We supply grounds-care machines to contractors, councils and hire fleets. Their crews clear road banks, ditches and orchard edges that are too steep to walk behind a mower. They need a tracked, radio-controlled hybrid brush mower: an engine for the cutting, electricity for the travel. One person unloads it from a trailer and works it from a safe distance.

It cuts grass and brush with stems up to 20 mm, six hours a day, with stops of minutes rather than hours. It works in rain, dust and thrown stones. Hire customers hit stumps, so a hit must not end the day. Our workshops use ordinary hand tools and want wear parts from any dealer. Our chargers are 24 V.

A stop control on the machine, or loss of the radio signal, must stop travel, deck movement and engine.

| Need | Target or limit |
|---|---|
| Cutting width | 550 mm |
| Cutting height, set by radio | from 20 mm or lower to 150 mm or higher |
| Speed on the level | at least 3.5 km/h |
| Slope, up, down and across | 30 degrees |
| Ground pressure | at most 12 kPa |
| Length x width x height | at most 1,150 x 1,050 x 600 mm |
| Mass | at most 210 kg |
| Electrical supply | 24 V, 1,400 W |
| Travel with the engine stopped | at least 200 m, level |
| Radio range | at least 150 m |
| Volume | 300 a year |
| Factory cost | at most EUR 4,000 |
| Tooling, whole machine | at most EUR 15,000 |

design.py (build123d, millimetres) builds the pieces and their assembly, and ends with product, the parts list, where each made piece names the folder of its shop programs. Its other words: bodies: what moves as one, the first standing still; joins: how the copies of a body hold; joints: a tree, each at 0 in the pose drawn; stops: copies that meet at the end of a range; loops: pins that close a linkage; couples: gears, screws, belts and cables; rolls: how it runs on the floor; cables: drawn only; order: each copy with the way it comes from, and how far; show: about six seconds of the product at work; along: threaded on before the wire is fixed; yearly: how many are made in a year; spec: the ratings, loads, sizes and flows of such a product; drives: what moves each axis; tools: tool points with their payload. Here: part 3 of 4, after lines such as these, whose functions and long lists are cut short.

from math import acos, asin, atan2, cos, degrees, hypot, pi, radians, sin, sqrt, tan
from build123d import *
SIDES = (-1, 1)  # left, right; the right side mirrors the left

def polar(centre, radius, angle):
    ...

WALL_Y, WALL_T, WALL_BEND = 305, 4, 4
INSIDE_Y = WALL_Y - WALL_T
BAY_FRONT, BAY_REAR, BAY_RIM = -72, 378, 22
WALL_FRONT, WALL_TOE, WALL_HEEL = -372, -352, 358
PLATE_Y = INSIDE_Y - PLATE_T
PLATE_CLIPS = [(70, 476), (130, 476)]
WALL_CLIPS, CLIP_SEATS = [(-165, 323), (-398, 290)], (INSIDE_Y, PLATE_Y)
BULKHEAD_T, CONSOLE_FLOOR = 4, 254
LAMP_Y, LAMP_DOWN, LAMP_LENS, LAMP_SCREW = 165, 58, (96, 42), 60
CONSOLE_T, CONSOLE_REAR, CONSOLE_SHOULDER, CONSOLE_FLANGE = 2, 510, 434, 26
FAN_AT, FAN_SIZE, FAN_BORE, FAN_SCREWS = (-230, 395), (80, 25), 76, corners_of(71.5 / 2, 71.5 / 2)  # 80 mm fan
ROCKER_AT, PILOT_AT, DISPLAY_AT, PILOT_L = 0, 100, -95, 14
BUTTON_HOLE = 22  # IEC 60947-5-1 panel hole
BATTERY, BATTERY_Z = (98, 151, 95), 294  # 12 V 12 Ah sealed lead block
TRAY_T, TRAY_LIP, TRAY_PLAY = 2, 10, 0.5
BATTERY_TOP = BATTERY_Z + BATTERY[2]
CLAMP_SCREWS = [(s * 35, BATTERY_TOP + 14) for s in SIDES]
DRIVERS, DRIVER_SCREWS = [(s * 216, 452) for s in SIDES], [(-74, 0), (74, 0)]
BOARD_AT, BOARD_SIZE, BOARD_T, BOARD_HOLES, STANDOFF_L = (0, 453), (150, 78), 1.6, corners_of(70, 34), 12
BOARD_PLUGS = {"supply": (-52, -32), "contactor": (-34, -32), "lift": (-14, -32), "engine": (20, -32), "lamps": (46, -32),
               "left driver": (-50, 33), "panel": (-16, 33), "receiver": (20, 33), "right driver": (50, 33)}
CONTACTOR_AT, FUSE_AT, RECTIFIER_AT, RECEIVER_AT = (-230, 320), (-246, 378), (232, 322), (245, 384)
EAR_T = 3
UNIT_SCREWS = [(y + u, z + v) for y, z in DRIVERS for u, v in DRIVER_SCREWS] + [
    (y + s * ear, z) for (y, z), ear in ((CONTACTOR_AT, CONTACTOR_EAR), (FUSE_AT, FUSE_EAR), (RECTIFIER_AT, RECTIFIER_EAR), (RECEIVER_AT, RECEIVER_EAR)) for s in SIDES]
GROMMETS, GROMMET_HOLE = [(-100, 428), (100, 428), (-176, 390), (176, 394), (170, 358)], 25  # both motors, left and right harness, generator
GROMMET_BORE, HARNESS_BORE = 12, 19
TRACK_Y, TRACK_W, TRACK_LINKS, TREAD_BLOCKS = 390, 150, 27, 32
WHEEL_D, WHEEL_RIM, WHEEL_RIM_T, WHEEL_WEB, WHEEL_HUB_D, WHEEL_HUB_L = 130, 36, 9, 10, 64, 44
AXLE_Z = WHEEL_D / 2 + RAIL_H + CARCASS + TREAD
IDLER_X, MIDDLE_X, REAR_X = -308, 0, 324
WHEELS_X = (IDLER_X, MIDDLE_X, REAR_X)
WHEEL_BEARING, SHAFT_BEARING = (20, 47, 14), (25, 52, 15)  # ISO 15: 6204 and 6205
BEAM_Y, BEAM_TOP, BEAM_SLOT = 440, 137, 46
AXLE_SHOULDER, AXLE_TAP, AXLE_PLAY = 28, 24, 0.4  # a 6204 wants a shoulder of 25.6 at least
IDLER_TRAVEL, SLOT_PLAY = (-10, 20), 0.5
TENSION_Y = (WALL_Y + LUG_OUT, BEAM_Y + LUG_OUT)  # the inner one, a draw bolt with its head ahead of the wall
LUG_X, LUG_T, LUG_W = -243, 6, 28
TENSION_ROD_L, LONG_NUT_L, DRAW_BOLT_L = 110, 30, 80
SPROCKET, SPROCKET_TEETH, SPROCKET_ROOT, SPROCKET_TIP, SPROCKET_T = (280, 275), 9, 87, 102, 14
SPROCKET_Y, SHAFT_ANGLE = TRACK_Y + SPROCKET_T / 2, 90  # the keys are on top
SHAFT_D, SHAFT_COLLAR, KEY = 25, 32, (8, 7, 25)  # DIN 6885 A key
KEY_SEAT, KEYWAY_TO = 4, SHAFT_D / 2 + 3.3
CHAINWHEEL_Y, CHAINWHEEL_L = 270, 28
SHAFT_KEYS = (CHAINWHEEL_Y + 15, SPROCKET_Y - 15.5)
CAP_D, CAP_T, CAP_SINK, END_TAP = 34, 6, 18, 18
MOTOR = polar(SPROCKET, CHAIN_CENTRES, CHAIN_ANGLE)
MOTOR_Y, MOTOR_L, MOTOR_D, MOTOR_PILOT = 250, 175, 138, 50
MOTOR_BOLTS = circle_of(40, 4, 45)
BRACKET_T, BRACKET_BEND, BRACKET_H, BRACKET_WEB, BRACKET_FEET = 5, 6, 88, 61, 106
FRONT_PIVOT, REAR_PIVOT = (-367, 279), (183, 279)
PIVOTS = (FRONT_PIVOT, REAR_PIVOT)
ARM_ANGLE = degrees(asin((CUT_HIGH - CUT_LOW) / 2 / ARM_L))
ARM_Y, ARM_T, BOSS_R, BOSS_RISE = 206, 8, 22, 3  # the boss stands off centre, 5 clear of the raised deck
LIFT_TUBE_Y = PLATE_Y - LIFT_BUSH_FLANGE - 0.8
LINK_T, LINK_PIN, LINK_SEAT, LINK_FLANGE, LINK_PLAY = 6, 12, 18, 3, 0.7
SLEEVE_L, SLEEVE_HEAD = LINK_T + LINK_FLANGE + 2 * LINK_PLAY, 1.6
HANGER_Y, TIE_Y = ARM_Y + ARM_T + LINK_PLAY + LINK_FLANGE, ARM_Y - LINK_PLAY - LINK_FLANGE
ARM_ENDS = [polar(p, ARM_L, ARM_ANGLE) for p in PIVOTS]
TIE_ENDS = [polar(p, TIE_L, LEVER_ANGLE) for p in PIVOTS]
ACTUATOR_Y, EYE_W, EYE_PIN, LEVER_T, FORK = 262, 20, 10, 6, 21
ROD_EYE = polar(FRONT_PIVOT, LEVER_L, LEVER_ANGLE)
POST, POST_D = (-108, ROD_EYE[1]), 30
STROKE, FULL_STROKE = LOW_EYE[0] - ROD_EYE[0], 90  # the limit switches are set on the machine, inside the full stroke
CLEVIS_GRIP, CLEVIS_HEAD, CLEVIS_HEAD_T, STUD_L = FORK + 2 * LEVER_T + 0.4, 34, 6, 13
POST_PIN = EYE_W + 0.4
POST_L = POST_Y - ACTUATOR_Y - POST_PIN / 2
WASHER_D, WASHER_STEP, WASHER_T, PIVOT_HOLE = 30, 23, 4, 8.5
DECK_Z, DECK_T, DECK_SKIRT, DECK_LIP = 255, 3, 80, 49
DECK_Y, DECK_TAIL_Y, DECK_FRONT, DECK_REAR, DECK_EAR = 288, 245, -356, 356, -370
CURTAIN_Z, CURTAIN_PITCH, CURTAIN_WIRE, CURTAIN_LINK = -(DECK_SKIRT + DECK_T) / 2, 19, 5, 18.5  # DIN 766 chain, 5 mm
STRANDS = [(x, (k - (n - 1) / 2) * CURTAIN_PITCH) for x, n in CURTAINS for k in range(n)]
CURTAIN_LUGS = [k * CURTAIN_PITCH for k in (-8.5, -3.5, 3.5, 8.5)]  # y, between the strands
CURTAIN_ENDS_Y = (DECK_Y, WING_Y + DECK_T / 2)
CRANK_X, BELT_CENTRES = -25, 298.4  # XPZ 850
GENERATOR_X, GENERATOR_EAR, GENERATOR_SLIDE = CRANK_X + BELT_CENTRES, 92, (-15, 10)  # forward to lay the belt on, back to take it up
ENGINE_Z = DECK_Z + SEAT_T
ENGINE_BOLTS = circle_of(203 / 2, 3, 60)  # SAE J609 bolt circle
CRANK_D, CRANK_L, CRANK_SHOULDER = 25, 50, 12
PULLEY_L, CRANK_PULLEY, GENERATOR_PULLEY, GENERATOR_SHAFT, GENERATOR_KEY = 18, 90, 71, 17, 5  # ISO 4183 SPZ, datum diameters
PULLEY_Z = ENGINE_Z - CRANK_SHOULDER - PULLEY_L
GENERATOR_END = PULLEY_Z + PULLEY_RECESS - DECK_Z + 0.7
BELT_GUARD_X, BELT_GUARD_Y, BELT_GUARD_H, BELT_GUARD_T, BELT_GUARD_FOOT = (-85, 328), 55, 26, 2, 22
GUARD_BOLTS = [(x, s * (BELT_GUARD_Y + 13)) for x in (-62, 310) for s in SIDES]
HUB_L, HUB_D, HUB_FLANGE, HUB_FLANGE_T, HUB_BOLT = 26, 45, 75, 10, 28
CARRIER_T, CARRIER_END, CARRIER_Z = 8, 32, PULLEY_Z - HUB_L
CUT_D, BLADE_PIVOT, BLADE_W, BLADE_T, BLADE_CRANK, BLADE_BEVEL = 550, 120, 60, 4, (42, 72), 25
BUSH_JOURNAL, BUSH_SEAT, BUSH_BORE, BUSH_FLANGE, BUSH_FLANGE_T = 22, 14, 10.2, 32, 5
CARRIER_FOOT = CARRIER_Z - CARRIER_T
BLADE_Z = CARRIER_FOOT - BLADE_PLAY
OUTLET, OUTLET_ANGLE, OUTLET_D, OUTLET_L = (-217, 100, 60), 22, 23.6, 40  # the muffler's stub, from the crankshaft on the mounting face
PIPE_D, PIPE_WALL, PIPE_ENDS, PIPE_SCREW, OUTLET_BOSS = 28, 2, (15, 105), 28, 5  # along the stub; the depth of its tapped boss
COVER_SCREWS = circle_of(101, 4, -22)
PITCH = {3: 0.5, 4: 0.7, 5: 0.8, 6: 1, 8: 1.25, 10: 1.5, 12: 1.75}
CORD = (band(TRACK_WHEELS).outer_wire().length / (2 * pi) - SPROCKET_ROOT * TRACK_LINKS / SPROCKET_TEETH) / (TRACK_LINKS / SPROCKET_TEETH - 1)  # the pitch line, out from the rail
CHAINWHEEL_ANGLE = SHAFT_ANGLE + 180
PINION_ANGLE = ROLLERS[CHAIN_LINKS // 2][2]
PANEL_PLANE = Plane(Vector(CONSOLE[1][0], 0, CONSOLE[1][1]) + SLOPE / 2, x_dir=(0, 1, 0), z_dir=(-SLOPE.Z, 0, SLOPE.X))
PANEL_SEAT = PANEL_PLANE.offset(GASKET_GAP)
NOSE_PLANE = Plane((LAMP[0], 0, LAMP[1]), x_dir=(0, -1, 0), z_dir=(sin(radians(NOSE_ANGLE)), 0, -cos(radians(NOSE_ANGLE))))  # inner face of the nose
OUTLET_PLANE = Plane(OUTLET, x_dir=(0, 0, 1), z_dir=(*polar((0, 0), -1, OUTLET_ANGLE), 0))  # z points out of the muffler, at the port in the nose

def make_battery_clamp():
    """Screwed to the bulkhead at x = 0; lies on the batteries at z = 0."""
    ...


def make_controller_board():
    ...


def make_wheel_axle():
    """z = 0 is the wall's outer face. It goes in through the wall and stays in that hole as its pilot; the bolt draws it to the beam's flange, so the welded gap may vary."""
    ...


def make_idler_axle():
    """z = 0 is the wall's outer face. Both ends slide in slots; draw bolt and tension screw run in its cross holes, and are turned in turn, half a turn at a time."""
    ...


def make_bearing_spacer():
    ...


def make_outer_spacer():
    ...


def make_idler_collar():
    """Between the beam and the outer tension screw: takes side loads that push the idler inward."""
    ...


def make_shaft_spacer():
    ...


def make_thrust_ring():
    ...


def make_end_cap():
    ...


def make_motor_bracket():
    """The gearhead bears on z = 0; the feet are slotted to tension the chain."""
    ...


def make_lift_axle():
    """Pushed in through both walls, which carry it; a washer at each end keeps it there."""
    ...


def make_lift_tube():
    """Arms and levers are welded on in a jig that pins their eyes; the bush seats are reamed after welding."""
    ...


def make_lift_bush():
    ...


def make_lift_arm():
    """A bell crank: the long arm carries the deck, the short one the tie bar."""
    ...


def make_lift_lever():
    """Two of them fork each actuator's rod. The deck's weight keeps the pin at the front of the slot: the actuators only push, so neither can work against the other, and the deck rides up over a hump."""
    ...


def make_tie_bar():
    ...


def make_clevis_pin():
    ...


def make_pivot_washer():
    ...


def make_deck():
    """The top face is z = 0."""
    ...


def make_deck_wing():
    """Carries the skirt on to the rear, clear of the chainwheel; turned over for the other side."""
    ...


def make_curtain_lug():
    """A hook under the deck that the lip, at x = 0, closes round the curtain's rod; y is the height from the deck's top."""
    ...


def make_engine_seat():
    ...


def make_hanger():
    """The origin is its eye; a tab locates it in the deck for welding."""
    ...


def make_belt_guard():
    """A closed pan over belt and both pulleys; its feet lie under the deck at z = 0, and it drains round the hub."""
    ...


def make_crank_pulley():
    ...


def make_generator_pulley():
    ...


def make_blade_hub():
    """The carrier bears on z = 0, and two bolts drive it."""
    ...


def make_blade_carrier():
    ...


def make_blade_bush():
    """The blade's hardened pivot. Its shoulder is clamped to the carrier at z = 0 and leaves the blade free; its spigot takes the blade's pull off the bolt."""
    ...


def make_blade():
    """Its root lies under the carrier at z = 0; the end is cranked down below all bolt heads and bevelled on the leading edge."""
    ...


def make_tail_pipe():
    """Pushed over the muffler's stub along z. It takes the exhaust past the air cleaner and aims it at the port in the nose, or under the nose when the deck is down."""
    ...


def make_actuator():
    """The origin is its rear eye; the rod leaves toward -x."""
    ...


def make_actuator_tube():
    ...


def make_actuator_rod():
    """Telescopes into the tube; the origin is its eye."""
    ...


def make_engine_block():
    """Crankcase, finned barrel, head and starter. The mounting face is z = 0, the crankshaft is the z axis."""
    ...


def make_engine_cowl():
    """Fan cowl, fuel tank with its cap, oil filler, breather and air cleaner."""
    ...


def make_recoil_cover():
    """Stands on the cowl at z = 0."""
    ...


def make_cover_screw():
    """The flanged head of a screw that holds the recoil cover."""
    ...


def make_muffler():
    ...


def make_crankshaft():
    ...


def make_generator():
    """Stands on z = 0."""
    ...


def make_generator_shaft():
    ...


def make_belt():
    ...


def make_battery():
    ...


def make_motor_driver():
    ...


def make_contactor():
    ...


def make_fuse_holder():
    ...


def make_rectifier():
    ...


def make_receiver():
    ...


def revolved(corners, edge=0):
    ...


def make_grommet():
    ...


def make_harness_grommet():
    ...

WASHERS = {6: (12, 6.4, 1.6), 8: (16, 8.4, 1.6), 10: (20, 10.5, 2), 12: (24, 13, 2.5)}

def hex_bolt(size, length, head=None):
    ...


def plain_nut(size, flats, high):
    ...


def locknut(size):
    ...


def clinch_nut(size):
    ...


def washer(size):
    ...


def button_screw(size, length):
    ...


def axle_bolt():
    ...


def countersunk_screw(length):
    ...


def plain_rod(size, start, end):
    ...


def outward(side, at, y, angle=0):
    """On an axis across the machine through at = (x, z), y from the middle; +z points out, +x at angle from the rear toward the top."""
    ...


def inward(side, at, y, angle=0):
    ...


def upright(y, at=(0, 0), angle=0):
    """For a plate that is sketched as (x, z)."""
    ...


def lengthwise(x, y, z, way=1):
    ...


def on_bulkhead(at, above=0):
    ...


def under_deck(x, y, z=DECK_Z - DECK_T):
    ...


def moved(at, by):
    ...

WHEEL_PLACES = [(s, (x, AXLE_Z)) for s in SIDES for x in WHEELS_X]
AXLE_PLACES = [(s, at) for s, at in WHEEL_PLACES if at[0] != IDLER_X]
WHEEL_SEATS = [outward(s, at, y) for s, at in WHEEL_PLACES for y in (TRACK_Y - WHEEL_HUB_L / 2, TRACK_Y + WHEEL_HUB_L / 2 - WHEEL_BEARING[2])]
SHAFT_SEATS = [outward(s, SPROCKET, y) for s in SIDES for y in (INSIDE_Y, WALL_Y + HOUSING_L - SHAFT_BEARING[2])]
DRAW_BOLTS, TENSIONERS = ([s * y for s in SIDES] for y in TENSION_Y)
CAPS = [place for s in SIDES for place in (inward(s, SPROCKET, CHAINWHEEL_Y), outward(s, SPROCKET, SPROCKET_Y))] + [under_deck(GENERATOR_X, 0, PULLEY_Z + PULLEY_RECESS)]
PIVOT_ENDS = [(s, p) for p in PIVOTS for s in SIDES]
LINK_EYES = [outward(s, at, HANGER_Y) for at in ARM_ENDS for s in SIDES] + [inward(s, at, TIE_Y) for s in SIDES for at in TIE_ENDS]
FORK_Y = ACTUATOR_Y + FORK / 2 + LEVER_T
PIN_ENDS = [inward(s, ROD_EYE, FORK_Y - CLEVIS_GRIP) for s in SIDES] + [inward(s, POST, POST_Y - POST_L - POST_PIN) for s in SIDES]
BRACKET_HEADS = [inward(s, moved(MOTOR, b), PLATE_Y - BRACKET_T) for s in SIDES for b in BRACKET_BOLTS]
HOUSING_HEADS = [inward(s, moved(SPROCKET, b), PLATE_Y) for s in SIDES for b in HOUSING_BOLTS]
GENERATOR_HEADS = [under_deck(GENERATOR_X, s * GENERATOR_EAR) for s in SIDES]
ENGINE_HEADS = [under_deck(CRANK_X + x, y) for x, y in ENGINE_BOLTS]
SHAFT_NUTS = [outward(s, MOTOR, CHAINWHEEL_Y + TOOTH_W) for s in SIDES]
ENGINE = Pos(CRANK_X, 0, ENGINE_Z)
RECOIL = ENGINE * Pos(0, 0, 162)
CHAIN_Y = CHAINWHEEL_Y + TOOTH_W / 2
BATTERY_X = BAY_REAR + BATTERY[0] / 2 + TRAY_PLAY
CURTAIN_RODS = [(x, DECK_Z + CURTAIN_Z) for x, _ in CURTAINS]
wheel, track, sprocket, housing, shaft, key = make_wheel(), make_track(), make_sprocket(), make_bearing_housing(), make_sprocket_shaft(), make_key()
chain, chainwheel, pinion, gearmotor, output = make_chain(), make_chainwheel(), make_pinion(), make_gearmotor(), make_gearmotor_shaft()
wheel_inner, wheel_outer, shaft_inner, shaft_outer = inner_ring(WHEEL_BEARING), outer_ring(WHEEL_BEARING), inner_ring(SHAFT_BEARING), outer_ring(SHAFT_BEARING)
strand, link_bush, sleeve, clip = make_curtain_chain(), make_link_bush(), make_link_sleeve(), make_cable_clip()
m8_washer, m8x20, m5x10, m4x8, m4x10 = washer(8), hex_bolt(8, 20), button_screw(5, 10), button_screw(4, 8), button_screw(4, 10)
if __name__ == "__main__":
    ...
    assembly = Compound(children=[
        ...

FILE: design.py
        *[lengthwise(CONSOLE_REAR - CONSOLE_T - FAN_SIZE[1], *moved(FAN_AT, at), -1) * locknut(4) for at in FAN_SCREWS],  # Fan nut

        *[Pos(BATTERY_X, s * BATTERY[1] / 2, BATTERY_Z) * Rot(0, 0, 90 * (s - 1)) * make_battery() for s in SIDES],  # Battery
        Pos(BAY_REAR, 0, BATTERY_TOP) * make_battery_clamp(),  # Battery clamp-1
        *[on_bulkhead(at, TRAY_T) * m4x8 for at in CLAMP_SCREWS],  # Clamp screw
        *[on_bulkhead(at) * make_motor_driver() for at in DRIVERS],  # Motor driver
        on_bulkhead(CONTACTOR_AT) * make_contactor(),  # Contactor-1
        on_bulkhead(FUSE_AT) * make_fuse_holder(),  # Fuse holder-1
        on_bulkhead(RECTIFIER_AT) * make_rectifier(),  # Rectifier-1
        on_bulkhead(RECEIVER_AT) * make_receiver(),  # Receiver-1
        *[on_bulkhead(at, EAR_T) * m4x8 for at in UNIT_SCREWS],  # Unit screw
        *[on_bulkhead(moved(BOARD_AT, at), -BULKHEAD_T) * revolved([(3, 0), (4.2, 0), (4.2, STANDOFF_L), (3, STANDOFF_L)]) for at in BOARD_HOLES],  # Standoff
        on_bulkhead(BOARD_AT, STANDOFF_L - BULKHEAD_T) * make_controller_board(),  # Controller board-1
        *[on_bulkhead(moved(BOARD_AT, at), STANDOFF_L - BULKHEAD_T + BOARD_T) * button_screw(3, 6) for at in BOARD_HOLES],  # Board screw
        *[on_bulkhead(at) * make_grommet() for at in GROMMETS[:2] + GROMMETS[3:]],  # Grommet
        on_bulkhead(GROMMETS[2]) * make_harness_grommet(),  # Harness grommet-1

        *[Pos(0, s * TRACK_Y, 0) * track for s in SIDES],  # Track
        *[outward(s, at, TRACK_Y) * wheel for s, at in WHEEL_PLACES],  # Wheel
        *[place * wheel_inner for place in WHEEL_SEATS],  # Wheel bearing inner
        *[place * wheel_outer for place in WHEEL_SEATS],  # Wheel bearing outer
        *[outward(s, at, TRACK_Y - WHEEL_HUB_L / 2 + WHEEL_BEARING[2]) * make_bearing_spacer() for s, at in WHEEL_PLACES],  # Bearing spacer
        *[outward(s, at, TRACK_Y + WHEEL_HUB_L / 2) * make_outer_spacer() for s, at in WHEEL_PLACES],  # Outer spacer
        *[outward(s, at, WALL_Y) * make_wheel_axle() for s, at in AXLE_PLACES],  # Wheel axle
        *[outward(s, at, BEAM_Y) * washer(12) for s, at in AXLE_PLACES],  # Axle washer
        *[outward(s, at, BEAM_Y + WASHERS[12][2]) * axle_bolt() for s, at in AXLE_PLACES],  # Axle bolt
        *[outward(s, (IDLER_X, AXLE_Z), WALL_Y) * make_idler_axle() for s in SIDES],  # Idler axle
        *[outward(s, (IDLER_X, AXLE_Z), BEAM_Y + 0.25) * make_idler_collar() for s in SIDES],  # Idler collar
        *[lengthwise(LUG_X + 20, y, AXLE_Z) * plain_rod(10, -TENSION_ROD_L, 0) for y in TENSIONERS],  # Tension screw
        *[lengthwise(LUG_X, y, AXLE_Z, -1) * Rot(0, 0, 30) * plain_nut(10, 17, LONG_NUT_L) for y in TENSIONERS],  # Long nut
        *[lengthwise(LUG_X + LUG_T + 0.1, y, AXLE_Z) * Rot(0, 0, 30) * locknut(10) for y in TENSIONERS],  # Tension nut
        *[lengthwise(WALL_TOE, y, AXLE_Z, -1) * washer(10) for y in DRAW_BOLTS],  # Draw washer
        *[lengthwise(WALL_TOE - WASHERS[10][2], y, AXLE_Z, -1) * hex_bolt(10, DRAW_BOLT_L) for y in DRAW_BOLTS],  # Draw bolt

        *[outward(s, SPROCKET, TRACK_Y, SHAFT_ANGLE) * sprocket for s in SIDES],  # Sprocket
        *[outward(s, SPROCKET, WALL_Y) * housing for s in SIDES],  # Bearing housing
        *[outward(s, SPROCKET, WALL_Y, SHAFT_ANGLE) * shaft for s in SIDES],  # Sprocket shaft
        *[place * shaft_inner for place in SHAFT_SEATS],  # Shaft bearing inner
        *[place * shaft_outer for place in SHAFT_SEATS],  # Shaft bearing outer
        *[outward(s, SPROCKET, INSIDE_Y + SHAFT_BEARING[2]) * make_shaft_spacer() for s in SIDES],  # Shaft spacer
        *[inward(s, SPROCKET, INSIDE_Y) * make_thrust_ring() for s in SIDES],  # Thrust ring
        *[outward(s, polar(SPROCKET, SHAFT_D / 2 - KEY_SEAT, SHAFT_ANGLE), y, SHAFT_ANGLE) * key for s in SIDES for y in SHAFT_KEYS],  # Key
        *[outward(s, SPROCKET, CHAINWHEEL_Y, CHAINWHEEL_ANGLE) * chainwheel for s in SIDES],  # Chainwheel
        *[place * make_end_cap() for place in CAPS],  # End cap
        *[place * Pos(0, 0, CAP_T - 0.05) * countersunk_screw(20) for place in CAPS],  # Cap screw
        *[place * m8x20 for place in HOUSING_HEADS],  # Housing bolt
        *[outward(s, MOTOR, MOTOR_Y) * make_motor_bracket() for s in SIDES],  # Motor bracket
        *[outward(s, MOTOR, MOTOR_Y, 90) * gearmotor for s in SIDES],  # Gearmotor
        *[outward(s, MOTOR, MOTOR_Y, PINION_ANGLE) * output for s in SIDES],  # Gearmotor shaft
        *[outward(s, MOTOR, CHAINWHEEL_Y, PINION_ANGLE) * pinion for s in SIDES],  # Pinion
        *[place * washer(12) for place in SHAFT_NUTS],  # Shaft washer
        *[place * Pos(0, 0, WASHERS[12][2]) * locknut(12) for place in SHAFT_NUTS],  # Shaft nut
        *[outward(s, moved(MOTOR, b), MOTOR_Y + BRACKET_T) * hex_bolt(8, 16) for s in SIDES for b in MOTOR_BOLTS],  # Motor bolt
        *[place * m8_washer for place in BRACKET_HEADS],  # Bracket washer
        *[place * Pos(0, 0, WASHERS[8][2]) * hex_bolt(8, 14) for place in BRACKET_HEADS],  # Bracket bolt
        *[Pos(0, s * CHAIN_Y, 0) * chain for s in SIDES],  # Chain

        *[upright(0, p) * make_lift_axle() for p in PIVOTS],  # Lift axle
        *[outward(s, p, WALL_Y) * make_pivot_washer() for s, p in PIVOT_ENDS],  # Pivot washer
        *[outward(s, p, WALL_Y + WASHER_T) * button_screw(8, 20) for s, p in PIVOT_ENDS],  # Pivot screw
        *[upright(0, p) * make_lift_tube() for p in PIVOTS],  # Lift tube
        *[outward(s, p, LIFT_TUBE_Y) * make_lift_bush() for s, p in PIVOT_ENDS],  # Lift bush
        *[upright(s * (ARM_Y + ARM_T / 2), p, ARM_ANGLE) * make_lift_arm() for s, p in PIVOT_ENDS],  # Lift arm
        *[upright(s * (ACTUATOR_Y + u * (FORK + LEVER_T) / 2), FRONT_PIVOT, ARM_ANGLE) * make_lift_lever() for s in SIDES for u in SIDES],  # Lift lever
        *[upright(s * (TIE_Y - LINK_T / 2), TIE_ENDS[0]) * make_tie_bar() for s in SIDES],  # Tie bar
        *[place * Rot(180, 0, 0) * link_bush for place in LINK_EYES],  # Link bush
        *[place * Pos(0, 0, LINK_T + LINK_PLAY) * sleeve for place in LINK_EYES],  # Link sleeve
        *[place * Pos(0, 0, LINK_T + LINK_PLAY + SLEEVE_HEAD) * m8x20 for place in LINK_EYES],  # Link bolt
        *[Pos(POST[0], s * ACTUATOR_Y, POST[1]) * make_actuator() for s in SIDES],  # Actuator
        *[lengthwise(POST[0] - 62, s * ACTUATOR_Y, POST[1], -1) * make_actuator_tube() for s in SIDES],  # Actuator tube
        *[Pos(ROD_EYE[0], s * ACTUATOR_Y, ROD_EYE[1]) * make_actuator_rod() for s in SIDES],  # Actuator rod
        *[inward(s, ROD_EYE, FORK_Y) * make_clevis_pin() for s in SIDES],  # Clevis pin
        *[place * m8_washer for place in PIN_ENDS],  # Pin washer
        *[place * Pos(0, 0, WASHERS[8][2]) * locknut(8) for place in PIN_ENDS],  # Pin nut

        Pos(0, 0, DECK_Z) * make_deck(),  # Deck-1
        *[Pos(0, 0, DECK_Z - (DECK_SKIRT + DECK_T) / 2) * Rot(90 * (1 - s), 0, 0) * make_deck_wing() for s in SIDES],  # Deck wing
        Pos(CRANK_X, 0, DECK_Z) * make_engine_seat(),  # Engine seat-1
        *[outward(way, (x, DECK_Z), way * y, 90 * (1 + way)) * make_curtain_lug() for way, x in zip(SIDES, (DECK_FRONT + DECK_T, DECK_REAR - DECK_T)) for y in CURTAIN_LUGS],  # Curtain lug
        *[Pos(*at, DECK_Z) * clinch_nut(6) for at in GUARD_BOLTS],  # Guard nut
        *[upright(s * (HANGER_Y + LINK_T / 2), at) * make_hanger() for at in ARM_ENDS for s in SIDES],  # Hanger
        ENGINE * make_engine_block(),  # Engine block-1
        ENGINE * make_engine_cowl(),  # Engine cowl-1
        RECOIL * make_recoil_cover(),  # Recoil cover-1
        *[RECOIL * Pos(*at, 10) * make_cover_screw() for at in COVER_SCREWS],  # Cover screw
        ENGINE * make_muffler(),  # Muffler-1
        ENGINE * OUTLET_PLANE.location * make_tail_pipe(),  # Tail pipe-1
        ENGINE * OUTLET_PLANE.location * Pos(PIPE_D / 2, 0, PIPE_SCREW) * Rot(0, 90, 0) * m4x8,  # Pipe screw-1
        ENGINE * make_crankshaft(),  # Crankshaft-1
        *[place * m8_washer for place in ENGINE_HEADS + GENERATOR_HEADS],  # Deck washer
        *[place * Pos(0, 0, WASHERS[8][2]) * hex_bolt(8, 25) for place in ENGINE_HEADS],  # Engine bolt
        *[place * Pos(0, 0, WASHERS[8][2]) * m8x20 for place in GENERATOR_HEADS],  # Generator bolt
        Pos(GENERATOR_X, 0, DECK_Z) * make_generator(),  # Generator-1
        Pos(GENERATOR_X, 0, DECK_Z) * make_generator_shaft(),  # Generator shaft-1
        Pos(CRANK_X, 0, PULLEY_Z) * make_crank_pulley(),  # Crank pulley-1
        Pos(GENERATOR_X, 0, PULLEY_Z) * make_generator_pulley(),  # Generator pulley-1
        Pos(0, 0, PULLEY_Z + PULLEY_L / 2) * make_belt(),  # Belt-1
        Pos(0, 0, DECK_Z - DECK_T) * make_belt_guard(),  # Belt guard-1
        *[under_deck(*at, DECK_Z - DECK_T - BELT_GUARD_T) * hex_bolt(6, 10) for at in GUARD_BOLTS],  # Guard bolt
        Pos(CRANK_X, 0, CARRIER_Z) * make_blade_hub(),  # Blade hub-1
        *[under_deck(CRANK_X, s * HUB_BOLT, CARRIER_FOOT) * m8x20 for s in SIDES],  # Hub bolt
        Pos(CRANK_X, 0, CARRIER_Z) * make_blade_carrier(),  # Blade carrier-1
        under_deck(CRANK_X, 0, CARRIER_FOOT) * washer(10),  # Crank washer-1
        under_deck(CRANK_X, 0, CARRIER_FOOT - WASHERS[10][2]) * hex_bolt(9.525, 38.1, (14.3, 6)),  # Crank bolt-1

        *[Pos(CRANK_X, s * BLADE_PIVOT, BLADE_Z) * Rot(0, 0, 90 * s) * make_blade() for s in SIDES],  # Blade
        *[Pos(CRANK_X, s * BLADE_PIVOT, CARRIER_FOOT) * make_blade_bush() for s in SIDES],  # Blade bush
        *[under_deck(CRANK_X, s * BLADE_PIVOT, BLADE_Z - BLADE_T - BUSH_FLANGE_T) * hex_bolt(10, 35) for s in SIDES],  # Blade bolt
        *[Pos(CRANK_X, s * BLADE_PIVOT, CARRIER_Z) * washer(10) for s in SIDES],  # Blade washer
        *[Pos(CRANK_X, s * BLADE_PIVOT, CARRIER_Z + WASHERS[10][2]) * locknut(10) for s in SIDES],  # Blade nut
        *[Pos(x, y, DECK_Z + CURTAIN_Z) * strand for x, y in STRANDS],  # Curtain chain
        outward(1, CURTAIN_RODS[0], CURTAIN_ENDS_Y[0] + 1) * plain_rod(6, -2 * CURTAIN_ENDS_Y[0] - 2, 0),  # Front curtain rod-1
        outward(1, CURTAIN_RODS[1], CURTAIN_ENDS_Y[1] + 3.5) * plain_rod(6, -2 * CURTAIN_ENDS_Y[1] - 7, 0),  # Rear curtain rod-1
        *[inward(s, at, y - DECK_T) * Rot(0, 0, 30) * locknut(6) for at, y in zip(CURTAIN_RODS, CURTAIN_ENDS_Y) for s in SIDES],  # Curtain nut
    ])


# ---- Product

GREY, ORANGE, BLACK, ZINC, YELLOW = "#3f4a54 paint", "#c4601e paint", "#1c1d1f paint", "zinc steel", "#c09468 metal"  # the last is yellow-passivated zinc
MILD, S355, C45, RACE = "mild steel S235", "structural steel S355", "steel C45", "bearing steel 100Cr6"


def made(material, finish, *names):
    return {name: {"folder": name.lower().replace(" ", "_"), "material": material, "finish": finish} for name in names}


def bought(what, *names, **more):
    return {name: {"bought": what, **more} for name in names}


def thread(male, size, start, end, at=(0, 0), pitch=None):
    return {"male": male, "d": size, "pitch": pitch or PITCH[size], "from": [*at, start], "to": [*at, end]}


def copies(name, *numbers):
    return [f"{name}-{n}" for n in numbers]


def span(name, first, last):
    return copies(name, *range(first, last + 1))


def share(name, each, k):
    """The k-th set, from 1, of each copies."""
    return span(name, each * (k - 1) + 1, each * k)


def put(names, way=None, travel=None, **more):
    return {"put": [names] if isinstance(names, str) else names, **({"from": list(way), "travel": travel} if way else {}), **more}


def xyz(at, y=0):
    return [at[0], y, at[1]]


ENGINE_NAME = "petrol motor (four-stroke engine), vertical shaft, 224 cc OHV 5.6 kW, with 24 V starter, fuel tank and muffler with spark arrester"
MOTOR_NAME = "brushless gear motor 24 V 600 W 3000 rpm, planetary 10:1, with Hall sensors and spring brake"
ACTUATOR_NAME = f"linear actuator 24 V 60 W 1500 N, stroke {FULL_STROKE}, self-locking, with adjustable limit switches, IP65"
GENERATOR_NAME = "permanent-magnet generator 28 V 1.5 kW"
PIECES = {
    **made(MILD, GREY, "Left wall", "Right wall", "Left beam", "Right beam", "Beam web", "Tension lug", "Drive plate", "Nose plate", "Bulkhead", "Bulkhead rib", "Nose bar", "Cross tube", "Upper rib", "Lower rib", "Post plate",
           "Battery tray", "Battery clamp", "Hood", "Hood rail", "Console shell", "Console cheek", "Motor bracket"),
    **made(S355, GREY, "Actuator post"),
    **made(MILD, BLACK, "Hatch", "Hatch frame", "Control panel", "Lift tube", "Lift lever", "Tie bar", "Belt guard"),
    **made(MILD, ORANGE, "Lift arm", "Deck", "Deck wing", "Engine seat", "Hanger", "Curtain lug"),
    **made(S355, BLACK, "Blade carrier"),
    **made("alloy steel 42CrMo4", BLACK, "Blade"),
    **made("alloy steel 42CrMo4", ZINC, "Blade bush"),
    **made("stainless steel 304", "steel", "Tail pipe"),
    **made("cast steel", "#2b3138 paint", "Wheel"),
    **made("cast steel", ORANGE, "Sprocket"),
    **made(C45, ZINC, "Wheel axle", "Idler axle", "Sprocket shaft", "Lift axle", "Link sleeve", "Crank pulley", "Generator pulley", "Blade hub"),
    **made(C45, BLACK, "Bearing housing", "End cap", "Clevis pin"),
    **made(MILD, ZINC, "Bearing spacer", "Outer spacer", "Idler collar", "Shaft spacer", "Thrust ring"),
    **made(MILD, ORANGE, "Pivot washer"),
    **bought("flanged bronze bush 16 x 22 x 25, flange 28 x 3", "Lift bush", material="phosphor bronze", finish="bronze"),
    **bought("flanged bronze bush 12 x 18 x 8, flange 24 x 3", "Link bush", material="phosphor bronze", finish="bronze"),
    **made("acetal (POM)", "black plastic", "Guide pad"),
    **made("foam", "black rubber", "Console gasket", "Panel gasket"),
    **made("ASA", "#d8701c plastic", "Aerial guard"),
    **made("FR4", "green", "Controller board"),
    **bought("endless rubber track 150 x 73 x 27, steel cords and core bars", "Track", material="rubber NR", finish="#232221 rubber", grams=10500),
    **bought(ENGINE_NAME, "Engine block", material="aluminium A380", finish="aluminium", grams=9500, threads=[thread(False, 8, 0, 20, at) for at in ENGINE_BOLTS]),
    **bought(ENGINE_NAME, "Engine cowl", material="PA6", finish="#1e1e20 plastic", grams=2200),
    **bought(ENGINE_NAME, "Recoil cover", material="steel DC01", finish="#2a2a2c paint", grams=700),
    **bought(ENGINE_NAME, "Cover screw", material="bolt steel 23MnB4", finish=YELLOW),
    **bought(ENGINE_NAME, "Muffler", material="steel DC01", finish="blackened steel", grams=900),
    **bought(ENGINE_NAME, "Crankshaft", material=C45, finish="steel", grams=420, threads=[thread(False, 9.525, -CRANK_L, 30 - CRANK_L, pitch=25.4 / 24)]),
    **bought(MOTOR_NAME, "Gearmotor", material="aluminium A380", finish="#222224 paint", grams=5600, threads=[thread(False, 8, 0, -16, at) for at in MOTOR_BOLTS]),
    **bought(MOTOR_NAME, "Gearmotor shaft", material=C45, finish="steel", grams=160, threads=[thread(True, 12, 26.5, 44.5)]),
    **bought(GENERATOR_NAME, "Generator", material="aluminium A380", finish="#2a2a2c paint", grams=3800, threads=[thread(False, 8, 0, 14, (0, s * GENERATOR_EAR)) for s in SIDES]),
    **bought(GENERATOR_NAME, "Generator shaft", material=C45, finish="steel", grams=160, threads=[thread(False, 8, GENERATOR_END, GENERATOR_END + END_TAP)]),
    **bought(ACTUATOR_NAME, "Actuator", material="aluminium A380", finish="#45484c paint", grams=700),
    **bought(ACTUATOR_NAME, "Actuator tube", material="aluminium 6063-T6", finish="#8a8378 metal", grams=350),
    **bought(ACTUATOR_NAME, "Actuator rod", material="stainless steel 304", finish="chrome", grams=200),
    **bought("roller chain 08B-1, 52 links", "Chain", material=C45, finish="#8a6a48 metal", grams=460),
    **bought("chainwheel 08B-1, 35 teeth, hardened, hub 50 x 28, bore 25 with keyway", "Chainwheel", material=C45, finish="blackened steel"),
    **bought("chain pinion 08B-1, 11 teeth, hardened, hub 29 x 20, bore 17 with keyway", "Pinion", material=C45, finish="blackened steel"),
    **bought("V-belt XPZ 850", "Belt", material="rubber CR", finish="black rubber", grams=55),
    **bought("short-link chain DIN 766, 5 mm, two links", "Curtain chain", material=MILD, finish=ZINC),
    **bought("sealed lead traction battery 12 V 12 Ah, M5 terminals", "Battery", material="ABS", finish="black plastic", grams=3600),
    **bought("brushless motor driver 24 V 30 A, 60 A peak, finned, with brake output", "Motor driver", material="aluminium 6063-T6", finish="aluminium", grams=420),
    **bought("sealed DC contactor 24 V 150 A", "Contactor", material="PA6-GF30 V0", finish="black plastic", grams=380),
    **bought("three-way fuse holder 32 V, with 125 A and 70 A bolt-down fuses and a 10 A blade fuse", "Fuse holder", material="PA6-GF30 V0", finish="black plastic", grams=130),
    **bought("three-phase rectifier and regulator 28 V 60 A, finned", "Rectifier", material="aluminium A380", finish="aluminium", grams=450),
    **bought("radio receiver 2.4 GHz, 6 channels, 5 V, with fail-safe", "Receiver", material="ABS", finish="black plastic", grams=20),
    **bought("panel aerial 2.4 GHz", "Aerial", material="ASA", finish="black plastic", grams=18, threads=[thread(True, 10, 0, -12)]),
    **bought("mushroom emergency stop switch 22 mm, 1 NC + 1 NO, 24 V 10 A", "Stop button", material="PA6", finish="#c0281e plastic", grams=55, threads=[thread(True, BUTTON_HOLE, 0, -14, pitch=1)]),
    **bought("push button switch 22 mm, 24 V 5 A, IP65", "Push button", material="PA6", finish="#2c8a48 plastic", grams=25, threads=[thread(True, BUTTON_HOLE, 0, -14, pitch=1)]),
    **bought("panel charging socket 22 mm, 24 V 10 A, with cap, IP65", "Charging socket", material="PA6", finish="black plastic", grams=25, threads=[thread(True, BUTTON_HOLE, 0, -14, pitch=1)]),
    **bought("axial fan 80 x 80 x 25, 24 V 3 W, 70 m3/h, IP55", "Fan", material="PBT-GF30 V0", finish="black plastic", grams=90),
    **bought("panel nut M22 x 1", "Button nut", material="brass C360", finish="chrome", threads=[thread(False, BUTTON_HOLE, 0, 5, pitch=1)]),
    **bought("sealed snap-in rocker switch 24 V DC 10 A, IP65", "Power switch", material="PA6", finish="#d02030 plastic", grams=6),
    **bought("snap-in panel voltmeter and hour meter 24 V", "Display", material="ABS", finish="black plastic", grams=25),
    **bought("LED panel indicator M8 with series resistor, 24 V 10 mA, IP67", "Pilot lamp", material="PC", finish="#d02030 plastic", grams=3, threads=[thread(True, 8, 0, -PILOT_L)]),
    **bought("LED work lamp 24 V 9 W, IP67", "Head lamp", material="PC", finish="#dfe3e6 plastic", grams=160, threads=[thread(False, 4, 0, -12, (s * LAMP_SCREW, 0)) for s in SIDES]),
    **bought(f"rubber grommet 25 x {GROMMET_BORE}", "Grommet", material="rubber EPDM", finish="black rubber"),
    **bought(f"rubber grommet 25 x {HARNESS_BORE}", "Harness grommet", material="rubber EPDM", finish="black rubber"),
    **bought("nylon strap clip for a 28 mm tube and a 12 mm lead", "Lead clamp", material="PA6", finish="#4a4a4c plastic", flexible=True),
    **bought("nylon P-clip 10 mm", "Cable clip", material="PA6", finish="black plastic"),
    **bought("sealed ball bearing 6204-2RS, 20 x 47 x 14", "Wheel bearing inner", material=RACE, finish="steel", grams=30),
    **bought("sealed ball bearing 6204-2RS, 20 x 47 x 14", "Wheel bearing outer", material=RACE, finish="steel", grams=76),
    **bought("sealed ball bearing 6205-2RS, 25 x 52 x 15", "Shaft bearing inner", material=RACE, finish="steel", grams=40),
    **bought("sealed ball bearing 6205-2RS, 25 x 52 x 15", "Shaft bearing outer", material=RACE, finish="steel", grams=88),
    **bought("parallel key DIN 6885 A 8x7x25", "Key", material=C45, finish="steel"),
    **bought("coupling nut DIN 6334 M10", "Long nut", material="bolt steel 23MnB4", finish=ZINC, threads=[thread(False, 10, 0, LONG_NUT_L)]),
    **bought("hexagon bolt 3/8-24 UNF x 1 1/2, grade 8", "Crank bolt", material="bolt steel 23MnB4", finish=ZINC, threads=[thread(True, 9.525, 0, -38.1, pitch=25.4 / 24)]),
    **bought("ROD M10x110", "Tension screw"), **bought("ROD M6x578", "Front curtain rod"), **bought("ROD M6x490", "Rear curtain rod"),
    **bought("ISO4017 M6x10", "Guard bolt"), **bought("ISO4017 M6x12", "Console bolt"), **bought("ISO4017 M8x14", "Bracket bolt"), **bought("ISO4017 M8x16", "Motor bolt"),
    **bought("ISO4017 M8x20", "Housing bolt", "Link bolt", "Generator bolt", "Hub bolt"), **bought("ISO4017 M8x25", "Engine bolt"),
    **bought("ISO4762 M12x25", "Axle bolt", finish=ZINC), **bought(f"ISO4017 M10x{DRAW_BOLT_L}", "Draw bolt"), **bought("ISO2338 6x40", "Console pin"), **bought("ISO4017 M10x35", "Blade bolt"),
    **bought("ISO7380 M3x6", "Board screw"), **bought("ISO7380 M4x8", "Unit screw", "Clamp screw", "Pipe screw"), **bought("ISO7380 M4x10", "Lamp screw", "Hatch screw", "Panel screw", finish=ZINC), **bought("ISO7380 M4x35", "Fan screw", finish=ZINC),
    **bought("ISO7380 M5x8", "Clip screw", finish=YELLOW), **bought("ISO7380 M5x10", "Hood screw", finish=YELLOW), **bought("ISO7380 M5x14", "Wall screw", finish=YELLOW),
    **bought("ISO7380 M5x22", "Nose screw", finish=YELLOW), **bought("ISO7380 M8x20", "Pivot screw"),
    **bought("ISO10642 M8x20", "Cap screw", finish="blackened steel"), **bought("TAPPING 2.9x9.5", "Guard screw"),
    **bought("ISO10511 M4", "Fan nut"), **bought("ISO7040 M5", "Clip nut"), **bought("ISO7040 M6", "Curtain nut"), **bought("ISO7040 M8", "Pin nut"), **bought("ISO7040 M10", "Tension nut", "Blade nut"), **bought("ISO7040 M12", "Shaft nut"),
    **bought("ISO4035 M8", "Lamp nut"), **bought("ISO4035 M10", "Aerial nut"),
    **bought("CLINCH M4", "Hatch nut", "Panel nut"), **bought("CLINCH M6", "Clinch nut", "Guard nut"), **bought("STANDOFF M3x12", "Standoff"),
    **bought("ISO7089 M6", "Console washer", "Panel washer"), **bought("ISO7089 M8", "Bracket washer", "Pin washer", "Deck washer"), **bought("ISO7089 M10", "Crank washer", "Draw washer", "Blade washer"), **bought("ISO7089 M12", "Axle washer", "Shaft washer"),
}
PIECES["Idler axle"]["threads"] = [{"male": False, "d": 10, "pitch": PITCH[10], "from": [-size / 2, 0, y - WALL_Y], "to": [size / 2, 0, y - WALL_Y]}
                                   for y, size in zip(TENSION_Y, (AXLE_SHOULDER, WHEEL_BEARING[0]))]
PIECES["Muffler"]["threads"] = [{"male": False, "d": 4, "pitch": PITCH[4], **{end: OUTLET_PLANE.from_local_coords((OUTLET_D / 2 - deep, 0, PIPE_SCREW)) for end, deep in (("from", 0), ("to", OUTLET_BOSS))}}]
PIECES["Actuator post"]["threads"] = [thread(True, 8, POST_L + POST_PIN + 2, POST_L + POST_PIN + STUD_L)]
PIECES["Clevis pin"]["threads"] = [thread(True, 8, CLEVIS_GRIP + 2, CLEVIS_GRIP + STUD_L)]

X, Y, Z = Vector(1, 0, 0), Vector(0, 1, 0), Vector(0, 0, 1)
HANDS = [(1, -1, "left"), (2, 1, "right")]  # number of the copy, side, name
WHEEL_NAMES = ("idler", "middle wheel", "rear wheel")
ENGINE_PARTS = ["Engine block-1", "Engine cowl-1", "Recoil cover-1", *span("Cover screw", 1, len(COVER_SCREWS)), "Muffler-1"]
LIFT_SWING = 2 * ARM_ANGLE
TRACK_TURN = 2 * pi * (SPROCKET_ROOT + CORD)  # travel for one turn of the sprockets

BODIES = {
    "frame": ["Left wall-1", "Right wall-1"],
    "front crank": ["Lift tube-1", *span("Lift bush", 1, 2), *span("Lift arm", 1, 2), *span("Lift lever", 1, 4), *copies("Link sleeve", 1, 2, 5, 7), *copies("Link bolt", 1, 2, 5, 7),
                    *span("Clevis pin", 1, 2), *span("Pin washer", 1, 2), *span("Pin nut", 1, 2)],
    "rear crank": ["Lift tube-2", *span("Lift bush", 3, 4), *span("Lift arm", 3, 4), *copies("Link sleeve", 3, 4, 6, 8), *copies("Link bolt", 3, 4, 6, 8)],
    "deck": ["Deck-1", *span("Deck wing", 1, 2), "Engine seat-1", *span("Curtain lug", 1, 8), *span("Guard nut", 1, 4), *span("Hanger", 1, 4), *span("Link bush", 1, 4),
             *ENGINE_PARTS, "Tail pipe-1", "Pipe screw-1", *span("Deck washer", 1, 5), *span("Engine bolt", 1, 3),
             *span("Generator bolt", 1, 2), "Generator-1", "Belt-1", "Belt guard-1", *span("Guard bolt", 1, 4), *span("Curtain chain", 1, len(STRANDS)),
             "Front curtain rod-1", "Rear curtain rod-1", *span("Curtain nut", 1, 4)],
    "cutter": ["Crankshaft-1", "Crank pulley-1", "Blade hub-1", *span("Hub bolt", 1, 2), "Blade carrier-1", "Crank washer-1", "Crank bolt-1", *span("Blade bush", 1, 2),
               *span("Blade washer", 1, 2), *span("Blade bolt", 1, 2), *span("Blade nut", 1, 2)],
    "generator rotor": ["Generator shaft-1", "Generator pulley-1", "End cap-5", "Cap screw-5"],
}
JOINTS = [
    {"name": "lift", "type": "hinge", "on": "frame", "moves": "front crank", "at": xyz(FRONT_PIVOT), "axis": Y, "range": [0, LIFT_SWING]},
    {"name": "rear lift", "type": "hinge", "on": "frame", "moves": "rear crank", "at": xyz(REAR_PIVOT), "axis": Y},
    {"name": "deck hanger", "type": "hinge", "on": "front crank", "moves": "deck", "at": xyz(ARM_ENDS[0]), "axis": Y},
    {"name": "blade", "type": "hinge", "on": "deck", "moves": "cutter", "at": [CRANK_X, 0, ENGINE_Z], "axis": -Z},
    {"name": "generator", "type": "hinge", "on": "deck", "moves": "generator rotor", "at": [GENERATOR_X, 0, DECK_Z], "axis": -Z},
]
LOOPS = [{"between": ["deck", "rear crank"], "at": xyz(ARM_ENDS[1]), "axis": Y}]
COUPLES = [{"follows": "generator", "drive": "blade", "between": ["Generator pulley-1", "Crank pulley-1"], "belt": "Belt-1"}]
STOPS = []
DRIVES = [{"joint": "blade", "by": ["Engine block-1", "Crankshaft-1"], "rated": 14, "peak": 15, "speed": 19200},
          {"joint": "lift", "by": ["Actuator tube-1", "Actuator rod-1"], "rated": 90, "peak": 180, "speed": 6.5, "brake": True}]  # on 62 mm of lever: rated for either actuator alone, peak once both bear
# Every other screw in a tapped steel or aluminium hole is set with medium threadlocker too
JOINS = [["Battery tray-1", "Bulkhead-1", "weld"], ["Bulkhead rib-1", "Bulkhead-1", "weld"], ["Engine seat-1", "Deck-1", "weld"], ["Power switch-1", "Control panel-1", "snap"], ["Display-1", "Control panel-1", "snap"],
         *[[name, "Deck-1", "weld"] for name in span("Hanger", 1, 4) + span("Deck wing", 1, 2) + span("Curtain lug", 1, 8)],
         *[[name, "Deck-1", "press"] for name in span("Guard nut", 1, 4)],
         *[[name, "Lift tube-1", "weld"] for name in span("Lift lever", 1, 4)],
         *[[f"Lift arm-{n}", f"Lift tube-{(n + 1) // 2}", "weld"] for n in range(1, 5)],
         *[[f"Lift bush-{n}", f"Lift tube-{(n + 1) // 2}", "press"] for n in range(1, 5)],
         *[[f"Link bush-{n}", eye, "press"] for n, eye in enumerate(span("Hanger", 1, 4) + copies("Tie bar", 1, 1, 2, 2), 1)],
         *[[name, "Console shell-1", "press"] for name in span("Clinch nut", 1, 4) + span("Panel nut", 1, 4)],
         *[[f"Hatch nut-{n}", f"Console cheek-{(n + 3) // 4}", "press"] for n in range(1, 9)],
         *[[name, "Bulkhead-1", "press"] for name in span("Standoff", 1, 4) + span("Console pin", 1, 2)],
         *[[name, "Bulkhead-1", "snap"] for name in [*span("Grommet", 1, 4), "Harness grommet-1"]],
         *[[name, "Cross tube-1", "clamp"] for name in span("Lead clamp", 1, 2)],
         *[[f"Wheel bearing outer-{n}", f"Wheel-{(n + 1) // 2}", "press"] for n in range(1, 13)],
         *[[f"Shaft bearing outer-{n}", f"Bearing housing-{(n + 1) // 2}", "press"] for n in range(1, 5)],
         *[[f"Long nut-{n}", f"Tension screw-{n}", "glue"] for n in range(1, 3)],  # high-strength threadlocker: the long nut is the screw's head
         *[[f"Cap screw-{n}", f"Sprocket shaft-{(n + 1) // 2}", "glue"] for n in range(1, 5)], ["Cap screw-5", "Generator shaft-1", "glue"]]  # threadlocker

for n, s, hand in HANDS:
    wall, beam = f"{hand.title()} wall-1", f"{hand.title()} beam-1"
    inner_lug, outer_lug = share("Tension lug", 2, n)
    JOINS += [[name, wall, "weld"] for name in (beam, f"Beam web-{n}", inner_lug, f"Drive plate-{n}", f"Nose plate-{n}", "Bulkhead-1", f"Upper rib-{n}", f"Lower rib-{n}", f"Post plate-{n}")]
    JOINS += [[f"Actuator post-{n}", f"Post plate-{n}", "weld"], [outer_lug, beam, "weld"], [f"Beam web-{n}", beam, "weld"], ["Cross tube-1", f"Drive plate-{n}", "weld"], ["Nose bar-1", f"Nose plate-{n}", "weld"],
              [f"Hood rail-{n}", "Hood-1", "weld"], [f"Console cheek-{n}", "Console shell-1", "weld"]]
    BODIES |= {
        f"{hand} sprocket": [f"Sprocket-{n}", f"Sprocket shaft-{n}", f"Shaft spacer-{n}", f"Thrust ring-{n}", f"Chainwheel-{n}",
                             *[c for name in ("Shaft bearing inner", "Key", "End cap", "Cap screw") for c in share(name, 2, n)]],
        f"{hand} pinion": [f"{name}-{n}" for name in ("Gearmotor shaft", "Pinion", "Shaft washer", "Shaft nut")],
        f"{hand} idler axle": [f"Idler axle-{n}", f"Idler collar-{n}", f"Bearing spacer-{3 * n - 2}", f"Outer spacer-{3 * n - 2}", *share("Wheel bearing inner", 2, 3 * n - 2)],
        f"{hand} tie bar": [f"Tie bar-{n}", *share("Link bush", 2, n + 2)],
        f"{hand} actuator": [f"Actuator-{n}", f"Actuator tube-{n}"],
        f"{hand} rod": [f"Actuator rod-{n}"],
        f"{hand} tension screw": [f"Tension screw-{n}", f"Long nut-{n}", f"Tension nut-{n}"],
        f"{hand} draw bolt": [f"Draw bolt-{n}", f"Draw washer-{n}"],
        f"{hand} blade": [f"Blade-{n}"],
    }
    slackened = {f"{hand} draw bolt": IDLER_TRAVEL[1] * 360 / PITCH[10]}
    JOINTS += [
        {"name": f"{hand} track", "type": "hinge", "on": "frame", "moves": f"{hand} sprocket", "at": xyz(SPROCKET, s * TRACK_Y), "axis": -Y},
        {"name": f"{hand} gearmotor", "type": "hinge", "on": "frame", "moves": f"{hand} pinion", "at": xyz(MOTOR, s * MOTOR_Y), "axis": -Y},
        {"name": f"{hand} tensioner", "type": "slide", "on": "frame", "moves": f"{hand} idler axle", "at": [IDLER_X, s * TRACK_Y, AXLE_Z], "axis": X, "range": IDLER_TRAVEL, "after": slackened},
        {"name": f"{hand} tension screw", "type": "hinge", "on": "frame", "moves": f"{hand} tension screw", "at": [LUG_X, s * TENSION_Y[1], AXLE_Z], "axis": -X,
         "range": [mm * 360 / PITCH[10] for mm in IDLER_TRAVEL], "after": slackened},
        {"name": f"{hand} draw bolt", "type": "screw", "on": f"{hand} idler axle", "moves": f"{hand} draw bolt", "at": [WALL_TOE, s * TENSION_Y[0], AXLE_Z], "axis": -X,
         "pitch": PITCH[10], "range": [0, *slackened.values()]},  # the track's pull keeps its head on the lug, and a nylon patch on its thread keeps the setting
        {"name": f"{hand} blade swing", "type": "hinge", "on": "cutter", "moves": f"{hand} blade", "at": [CRANK_X, s * BLADE_PIVOT, BLADE_Z], "axis": Z, "holds_by": "load"},  # it gives way on a stone, and flies out again
        {"name": f"{hand} tie", "type": "hinge", "on": "front crank", "moves": f"{hand} tie bar", "at": xyz(TIE_ENDS[0], s * TIE_Y), "axis": Y},
        {"name": f"{hand} actuator eye", "type": "hinge", "on": "frame", "moves": f"{hand} actuator", "at": xyz(POST, s * ACTUATOR_Y), "axis": Y},
        {"name": f"{hand} stroke", "type": "slide", "on": f"{hand} actuator", "moves": f"{hand} rod", "at": xyz(ROD_EYE, s * ACTUATOR_Y), "axis": X},
    ]
    LOOPS += [{"between": [f"{hand} tie bar", "rear crank"], "at": xyz(TIE_ENDS[1], s * TIE_Y), "axis": Y},
              {"between": [f"{hand} rod", "front crank"], "at": xyz(ROD_EYE, s * ACTUATOR_Y), "axis": Y}]
    COUPLES += [{"follows": f"{hand} gearmotor", "drive": f"{hand} track", "between": [f"Pinion-{n}", f"Chainwheel-{n}"], "belt": f"Chain-{n}"}]
    STOPS += [{"joint": f"{hand} tensioner", "at": end, "between": [f"Idler axle-{n}", beam]} for end in IDLER_TRAVEL]
    DRIVES += [{"joint": f"{hand} track", "by": [f"Gearmotor-{n}", f"Gearmotor shaft-{n}"], "rated": 55, "peak": 109, "speed": 566, "brake": True}]
    for k, (name, x) in enumerate(zip(WHEEL_NAMES, WHEELS_X), 3 * n - 2):
        BODIES[f"{hand} {name}"] = [f"Wheel-{k}", *share("Wheel bearing outer", 2, k)]
        JOINTS += [{"name": f"{hand} {name}", "type": "hinge", "on": f"{hand} idler axle" if x == IDLER_X else "frame", "moves": f"{hand} {name}", "at": [x, s * TRACK_Y, AXLE_Z], "axis": -Y}]
        COUPLES += [{"follows": f"{hand} {name}", "drive": f"{hand} track", "between": [f"Wheel-{k}", f"Sprocket-{n}"], "belt": f"Track-{n}"}]
    COUPLES += [{"follows": f"{hand} tensioner", "drive": f"{hand} tension screw", "ratio": PITCH[10] / 360, "between": [f"Idler axle-{n}", f"Tension screw-{n}"]}]


def bearing(name, n):
    return [f"{name} inner-{n}", f"{name} outer-{n}"]


def frame_steps():
    steps = [put("Left wall-1"), put(["Drive plate-1", "Nose plate-1", "Post plate-1"], Y, 40), put(["Upper rib-1", "Actuator post-1"], Y, 70), put(["Bulkhead-1", "Nose bar-1", "Cross tube-1"], Y, 40),
             {"group": "right side", "steps": [put("Right wall-1"), put(["Drive plate-2", "Nose plate-2", "Post plate-2"], -Y, 40), put(["Upper rib-2", "Actuator post-2"], -Y, 70)]}, put("@right side", Y, 80)]
    for n, s, hand in HANDS:
        steps += [put(f"Tension lug-{2 * n - 1}", Y * s, 40), put(f"{hand.title()} beam-1", Y * s, 160), put(f"Beam web-{n}", -Z, 70), put([f"Tension lug-{2 * n}", f"Lower rib-{n}"], Y * s, 150)]
    return steps + [put("Battery tray-1", X, 60), put("Bulkhead rib-1", -X, 20), put(span("Standoff", 1, 4), -X, 20), put(span("Console pin", 1, 2), X, 15),
                    put([*span("Grommet", 1, 4), "Harness grommet-1"], X, 15), put(span("Lead clamp", 1, 2), in_place="opened")]


def running_gear_steps(n, s, hand):
    out, steps = Y * s, []
    for k in range(3 * n - 2, 3 * n + 1):
        wheel_steps = [put(f"Wheel-{k}"), put(bearing("Wheel bearing", 2 * k - 1), -out, 30), put(f"Bearing spacer-{k}", out, 40), put(bearing("Wheel bearing", 2 * k), out, 30)]
        steps += [{"group": f"wheel {k}", "steps": wheel_steps}, put(f"@wheel {k}", -Z, 120), put(f"Outer spacer-{k}", -Z, 60)]
        if k == 3 * n - 2:
            steps += [put(f"Idler axle-{n}", -out, 170), put(f"Idler collar-{n}", out, 30)]
        else:
            steps += [put(f"Wheel axle-{k - n}", -out, 145), put(f"Axle washer-{k - n}", out, 10), put(f"Axle bolt-{k - n}", out, 30)]
    steps += [put(f"Long nut-{n}", -Z, 60), put(f"Tension screw-{n}", -X, 130), put(f"Tension nut-{n}", X, 20), put(f"Draw washer-{n}", -X, 10), put(f"Draw bolt-{n}", -X, 90)]
    return steps + [
        {"group": f"{hand} shaft", "steps": [put(f"Bearing housing-{n}"), put(bearing("Shaft bearing", 2 * n - 1), -out, 30), put(f"Shaft spacer-{n}", out, 60),
                                             put(bearing("Shaft bearing", 2 * n), out, 30), put(f"Sprocket shaft-{n}", out, 110), put(f"Thrust ring-{n}", -out, 40), put(share("Key", 2, n), Z, 15)]},
        put(f"@{hand} shaft", out, 60), put(share("Housing bolt", 4, n), -out, 25), put(f"Chainwheel-{n}", -out, 40), put(f"End cap-{2 * n - 1}", -out, 10), put(f"Cap screw-{2 * n - 1}", -out, 25),
        put([f"Guide pad-{n}", *share("Cable clip", 4, n)], -out, 20), put([*share("Wall screw", 2, n), f"Nose screw-{n}"], out, 25), put(share("Clip nut", 2, n) + share("Clip screw", 2, n), -out, 15)]


def crank_steps(k, name):
    steps = [put(f"Lift tube-{k}")]
    for n, s, _ in HANDS:
        steps += [put(f"Lift arm-{2 * k - 2 + n}", Y * s, 100)] + [put(lever, Y * s, 60) for lever in share("Lift lever", 2, n) if k == 1]
    steps += [put(f"Lift bush-{2 * k - 2 + n}", Y * s, 35) for n, s, _ in HANDS]
    steps = [{"group": name, "steps": steps}, put(f"@{name}", Z, 300) if k == 1 else put(f"@{name}", path=[[-60, 0, 0], [0, 0, -300]]), put(f"Lift axle-{k}", Y, 620)]
    return steps + [put(f"{part}-{2 * k - 2 + n}", Y * s, 25) for n, s, _ in HANDS for part in ("Pivot washer", "Pivot screw")]


def deck_steps():
    steps = [put("Deck-1"), put(span("Deck wing", 1, 2) + span("Curtain lug", 1, 8), -Z, 90), put(["Engine seat-1", *span("Hanger", 1, 4)], Z, 20), put(span("Guard nut", 1, 4), Z, 15)]
    steps += [put(copies("Link bush", n, n + 2), Y * -s, 15) for n, s, _ in HANDS]
    steps += [put([*ENGINE_PARTS, "Crankshaft-1"], Z, 70), put(["Generator-1", "Generator shaft-1"], Z, 60), put(span("Deck washer", 1, 5), -Z, 10),
              put(span("Engine bolt", 1, 3) + span("Generator bolt", 1, 2), -Z, 30), put(["Crank pulley-1", "Generator pulley-1"], -Z, 50), put("End cap-5", -Z, 15), put("Cap screw-5", -Z, 25),
              put("Tail pipe-1", OUTLET_PLANE.z_dir, 40), put("Pipe screw-1", Z, 12),
              put("Belt-1", in_place="wound"),  # endless: it is laid on with the generator slid forward
              put("Belt guard-1", -Z, 40), put(span("Guard bolt", 1, 4), -Z, 15),
              {"group": "cutter", "steps": [put("Blade hub-1"), put("Blade carrier-1", -Z, 15), put(span("Hub bolt", 1, 2), -Z, 25), put(span("Blade", 1, 2), -Z, 10),
                                            put(span("Blade bush", 1, 2), -Z, 20), put(span("Blade bolt", 1, 2), -Z, 40), put(span("Blade washer", 1, 2), Z, 20), put(span("Blade nut", 1, 2), Z, 20)]},
              put("@cutter", -Z, 60), put("Crank washer-1", -Z, 10), put("Crank bolt-1", -Z, 45),
              put(span("Curtain chain", 1, len(STRANDS)) + span("Curtain nut", 1, 4), -Z, 70), put(["Front curtain rod-1", "Rear curtain rod-1"], Y, 600)]
    return steps


def actuator_steps(n, s, hand):
    out = Y * s
    return [put([f"{name}-{n}" for name in ("Actuator", "Actuator tube", "Actuator rod")], turn={"at": xyz(POST), "axis": Y, "angle": 65}, path=[out * -36, [0, 0, 300]]),
            put(f"Clevis pin-{n}", out, 70), put(copies("Pin washer", n, n + 2), -out, 15), put(copies("Pin nut", n, n + 2), -out, 14)]


def motor_steps(n, s, hand):
    out = Y * s
    return [{"group": f"{hand} motor", "steps": [put([f"Gearmotor-{n}", f"Gearmotor shaft-{n}"]), put(f"Motor bracket-{n}", out, 50), put(share("Motor bolt", 4, n), out, 20),
                                                 put(f"Pinion-{n}", out, 40), put(f"Shaft washer-{n}", out, 20), put(f"Shaft nut-{n}", out, 20)]},
            put(f"@{hand} motor", path=[out * -20, [0, 0, 200]]),
            *[put(share(name, 4, n), path=[out * -60, [0, 0, 200]]) for name in ("Bracket washer", "Bracket bolt")],
            put(f"Chain-{n}", in_place="opened"), put(f"Sprocket-{n}", out, 50), put(f"End cap-{2 * n}", out, 10), put(f"Cap screw-{2 * n}", out, 25),
            put(f"Track-{n}", in_place="wound")]  # endless: it is levered on from the side with the idler slack


def console_steps():
    normal = PANEL_PLANE.z_dir
    steps = [put("Console shell-1"), *[put(share("Clinch nut", 2, n), path=[[6, 0, 0], [0, s * 120, 0]]) for n, s, _ in HANDS],
             put(span("Panel nut", 1, 4), -normal, 8),
             *[step for n, s, _ in HANDS for step in (put(f"Console cheek-{n}", Y * s, 10), put(share("Hatch nut", 4, n), Y * -s, 8))],
             put(["Stop button-1", *span("Push button", 1, 3), "Charging socket-1"], X, 45), put(span("Button nut", 1, 5), -X, 40),
             put("Fan-1", -X, 40), put(span("Fan screw", 1, 4), X, 40), put(span("Fan nut", 1, 4), -X, 15),
             {"group": "panel", "steps": [put("Control panel-1"), put(["Power switch-1", "Display-1", "Pilot lamp-1"], normal, 25), put("Lamp nut-1", -normal, 16)]},
             put("Panel gasket-1", normal, 10), put(span("Panel washer", 1, 4), normal, 10), put("@panel", normal, 30), put(span("Panel screw", 1, 4), normal, 14)]
    for n, s, _ in HANDS:
        steps += [put([f"Aerial-{n}", f"Aerial guard-{n}", f"Hatch-{n}"], Y * s, 20), put([f"Aerial nut-{n}", *share("Guard screw", 2, n)], Y * -s, 15),
                  put(f"Hatch frame-{n}", Y * s, 10), put(share("Hatch screw", 4, n), Y * s, 14)]
    return steps


ORDER = [
    *frame_steps(),
    put([*span("Motor driver", 1, 2), "Contactor-1", "Fuse holder-1", "Rectifier-1", "Receiver-1", "Controller board-1"], X, 110),
    put(span("Unit screw", 1, len(UNIT_SCREWS)) + span("Board screw", 1, 4), X, 12),
    *[put(name, path=[[0, 0, TRAY_LIP + 2], [150, 0, 0]]) for name in span("Battery", 1, 2)], put("Battery clamp-1", X, 120), put(span("Clamp screw", 1, 2), X, 12),
    put("Console gasket-1", X, 45), put(span("Console washer", 1, 2), X, 10), {"group": "console", "steps": console_steps()}, put("@console", X, 150), put(span("Console bolt", 1, 4), path=[[-25, 0, 0], [0, 0, 300]]),
    *[step for hand in HANDS for step in running_gear_steps(*hand)],
    *crank_steps(1, "front crank"), *crank_steps(2, "rear crank"),
    *[step for n, s, hand in HANDS for step in (
        {"group": f"{hand} tie", "steps": [put(f"Tie bar-{n}"), put(share("Link bush", 2, n + 2), Y * s, 12), put(share("Link sleeve", 2, n + 2), Y * -s, 12)]},
        put(f"@{hand} tie", Y * -s, 20), put(share("Link bolt", 2, n + 2), Y * -s, 22))],
    {"group": "deck", "steps": deck_steps()}, put("@deck", -Z, 450),
    *[step for n, s, _ in HANDS for step in (put(copies("Link sleeve", n, n + 2), Y * s, 12), put(copies("Link bolt", n, n + 2), Y * s, 22))],
    *[step for hand in HANDS for step in actuator_steps(*hand)],
    *[step for hand in HANDS for step in motor_steps(*hand)],
    {"group": "hood", "steps": [put("Hood-1"), put(span("Hood rail", 1, 2), (1, 0, -1), 40), put(span("Head lamp", 1, 2), -NOSE_PLANE.z_dir, 20), put(span("Lamp screw", 1, 4), NOSE_PLANE.z_dir, 14)]},
    put("@hood", (-1, 0, 1), 200), *[put(share("Hood screw", 5, n), Y * s, 14) for n, s, _ in HANDS],
]


def cable(size, colour, *points):
    """A point is a place on the frame, or (body, place) or (body, place, direction)."""
    marks = [p if isinstance(p[0], str) else ("frame", p) for p in points]
    places = [Vector(mark[1]) for mark in marks]
    ways = [(b - a).normalized() for a, b in zip(places, places[1:])]
    through = [[mark[0], place, Vector(mark[2]) if len(mark) > 2 else (before + after).normalized()] for mark, place, before, after in zip(marks, places, [ways[0], *ways], [*ways, ways[-1]])]
    return {"d": size, "finish": f"{colour} rubber", "through": through}


def terminal(at, height, post=(0, 0)):
    return BAY_REAR + height, at[0] + post[0], at[1] + post[1]


def leave(place, way=X):
    return "frame", place, way


def reach(place, way=X):
    return "frame", place, -way


def plug(name):
    """The mouth of a socket on the board: power along the lower edge, signals along the upper."""
    return terminal(BOARD_AT, STANDOFF_L - BULKHEAD_T + BOARD_T + (10.2 if BOARD_PLUGS[name][1] < 0 else 7), BOARD_PLUGS[name])


def grommet(k, dy, dz, way):
    """Two points that lead a cable squarely through a grommet."""
    return [("frame", (BAY_REAR - BULKHEAD_T / 2 + step * way, GROMMETS[k][0] + dy, GROMMETS[k][1] + dz), X * way) for step in (-6, 6)]


def behind_panel(y, depth):
    return PANEL_SEAT.from_local_coords((y, 0, -depth))


def along_wall(s, dz):
    """From the side grommet over the motor bracket and through the drive plate's clips."""
    return [(348, s * 190, 415 + dz), (345, s * 225, 478 + dz), (300, s * 262, 509 + dz), (200, s * 272, 506 + dz),
            *[("frame", (x, s * (PLATE_Y - 6), z + 12 + dz), -X) for x, z in PLATE_CLIPS[::-1]]]


def in_clip(k, s):
    return "frame", (WALL_CLIPS[k][0], s * (CLIP_SEATS[k] - 6), WALL_CLIPS[k][1] + 12), -X
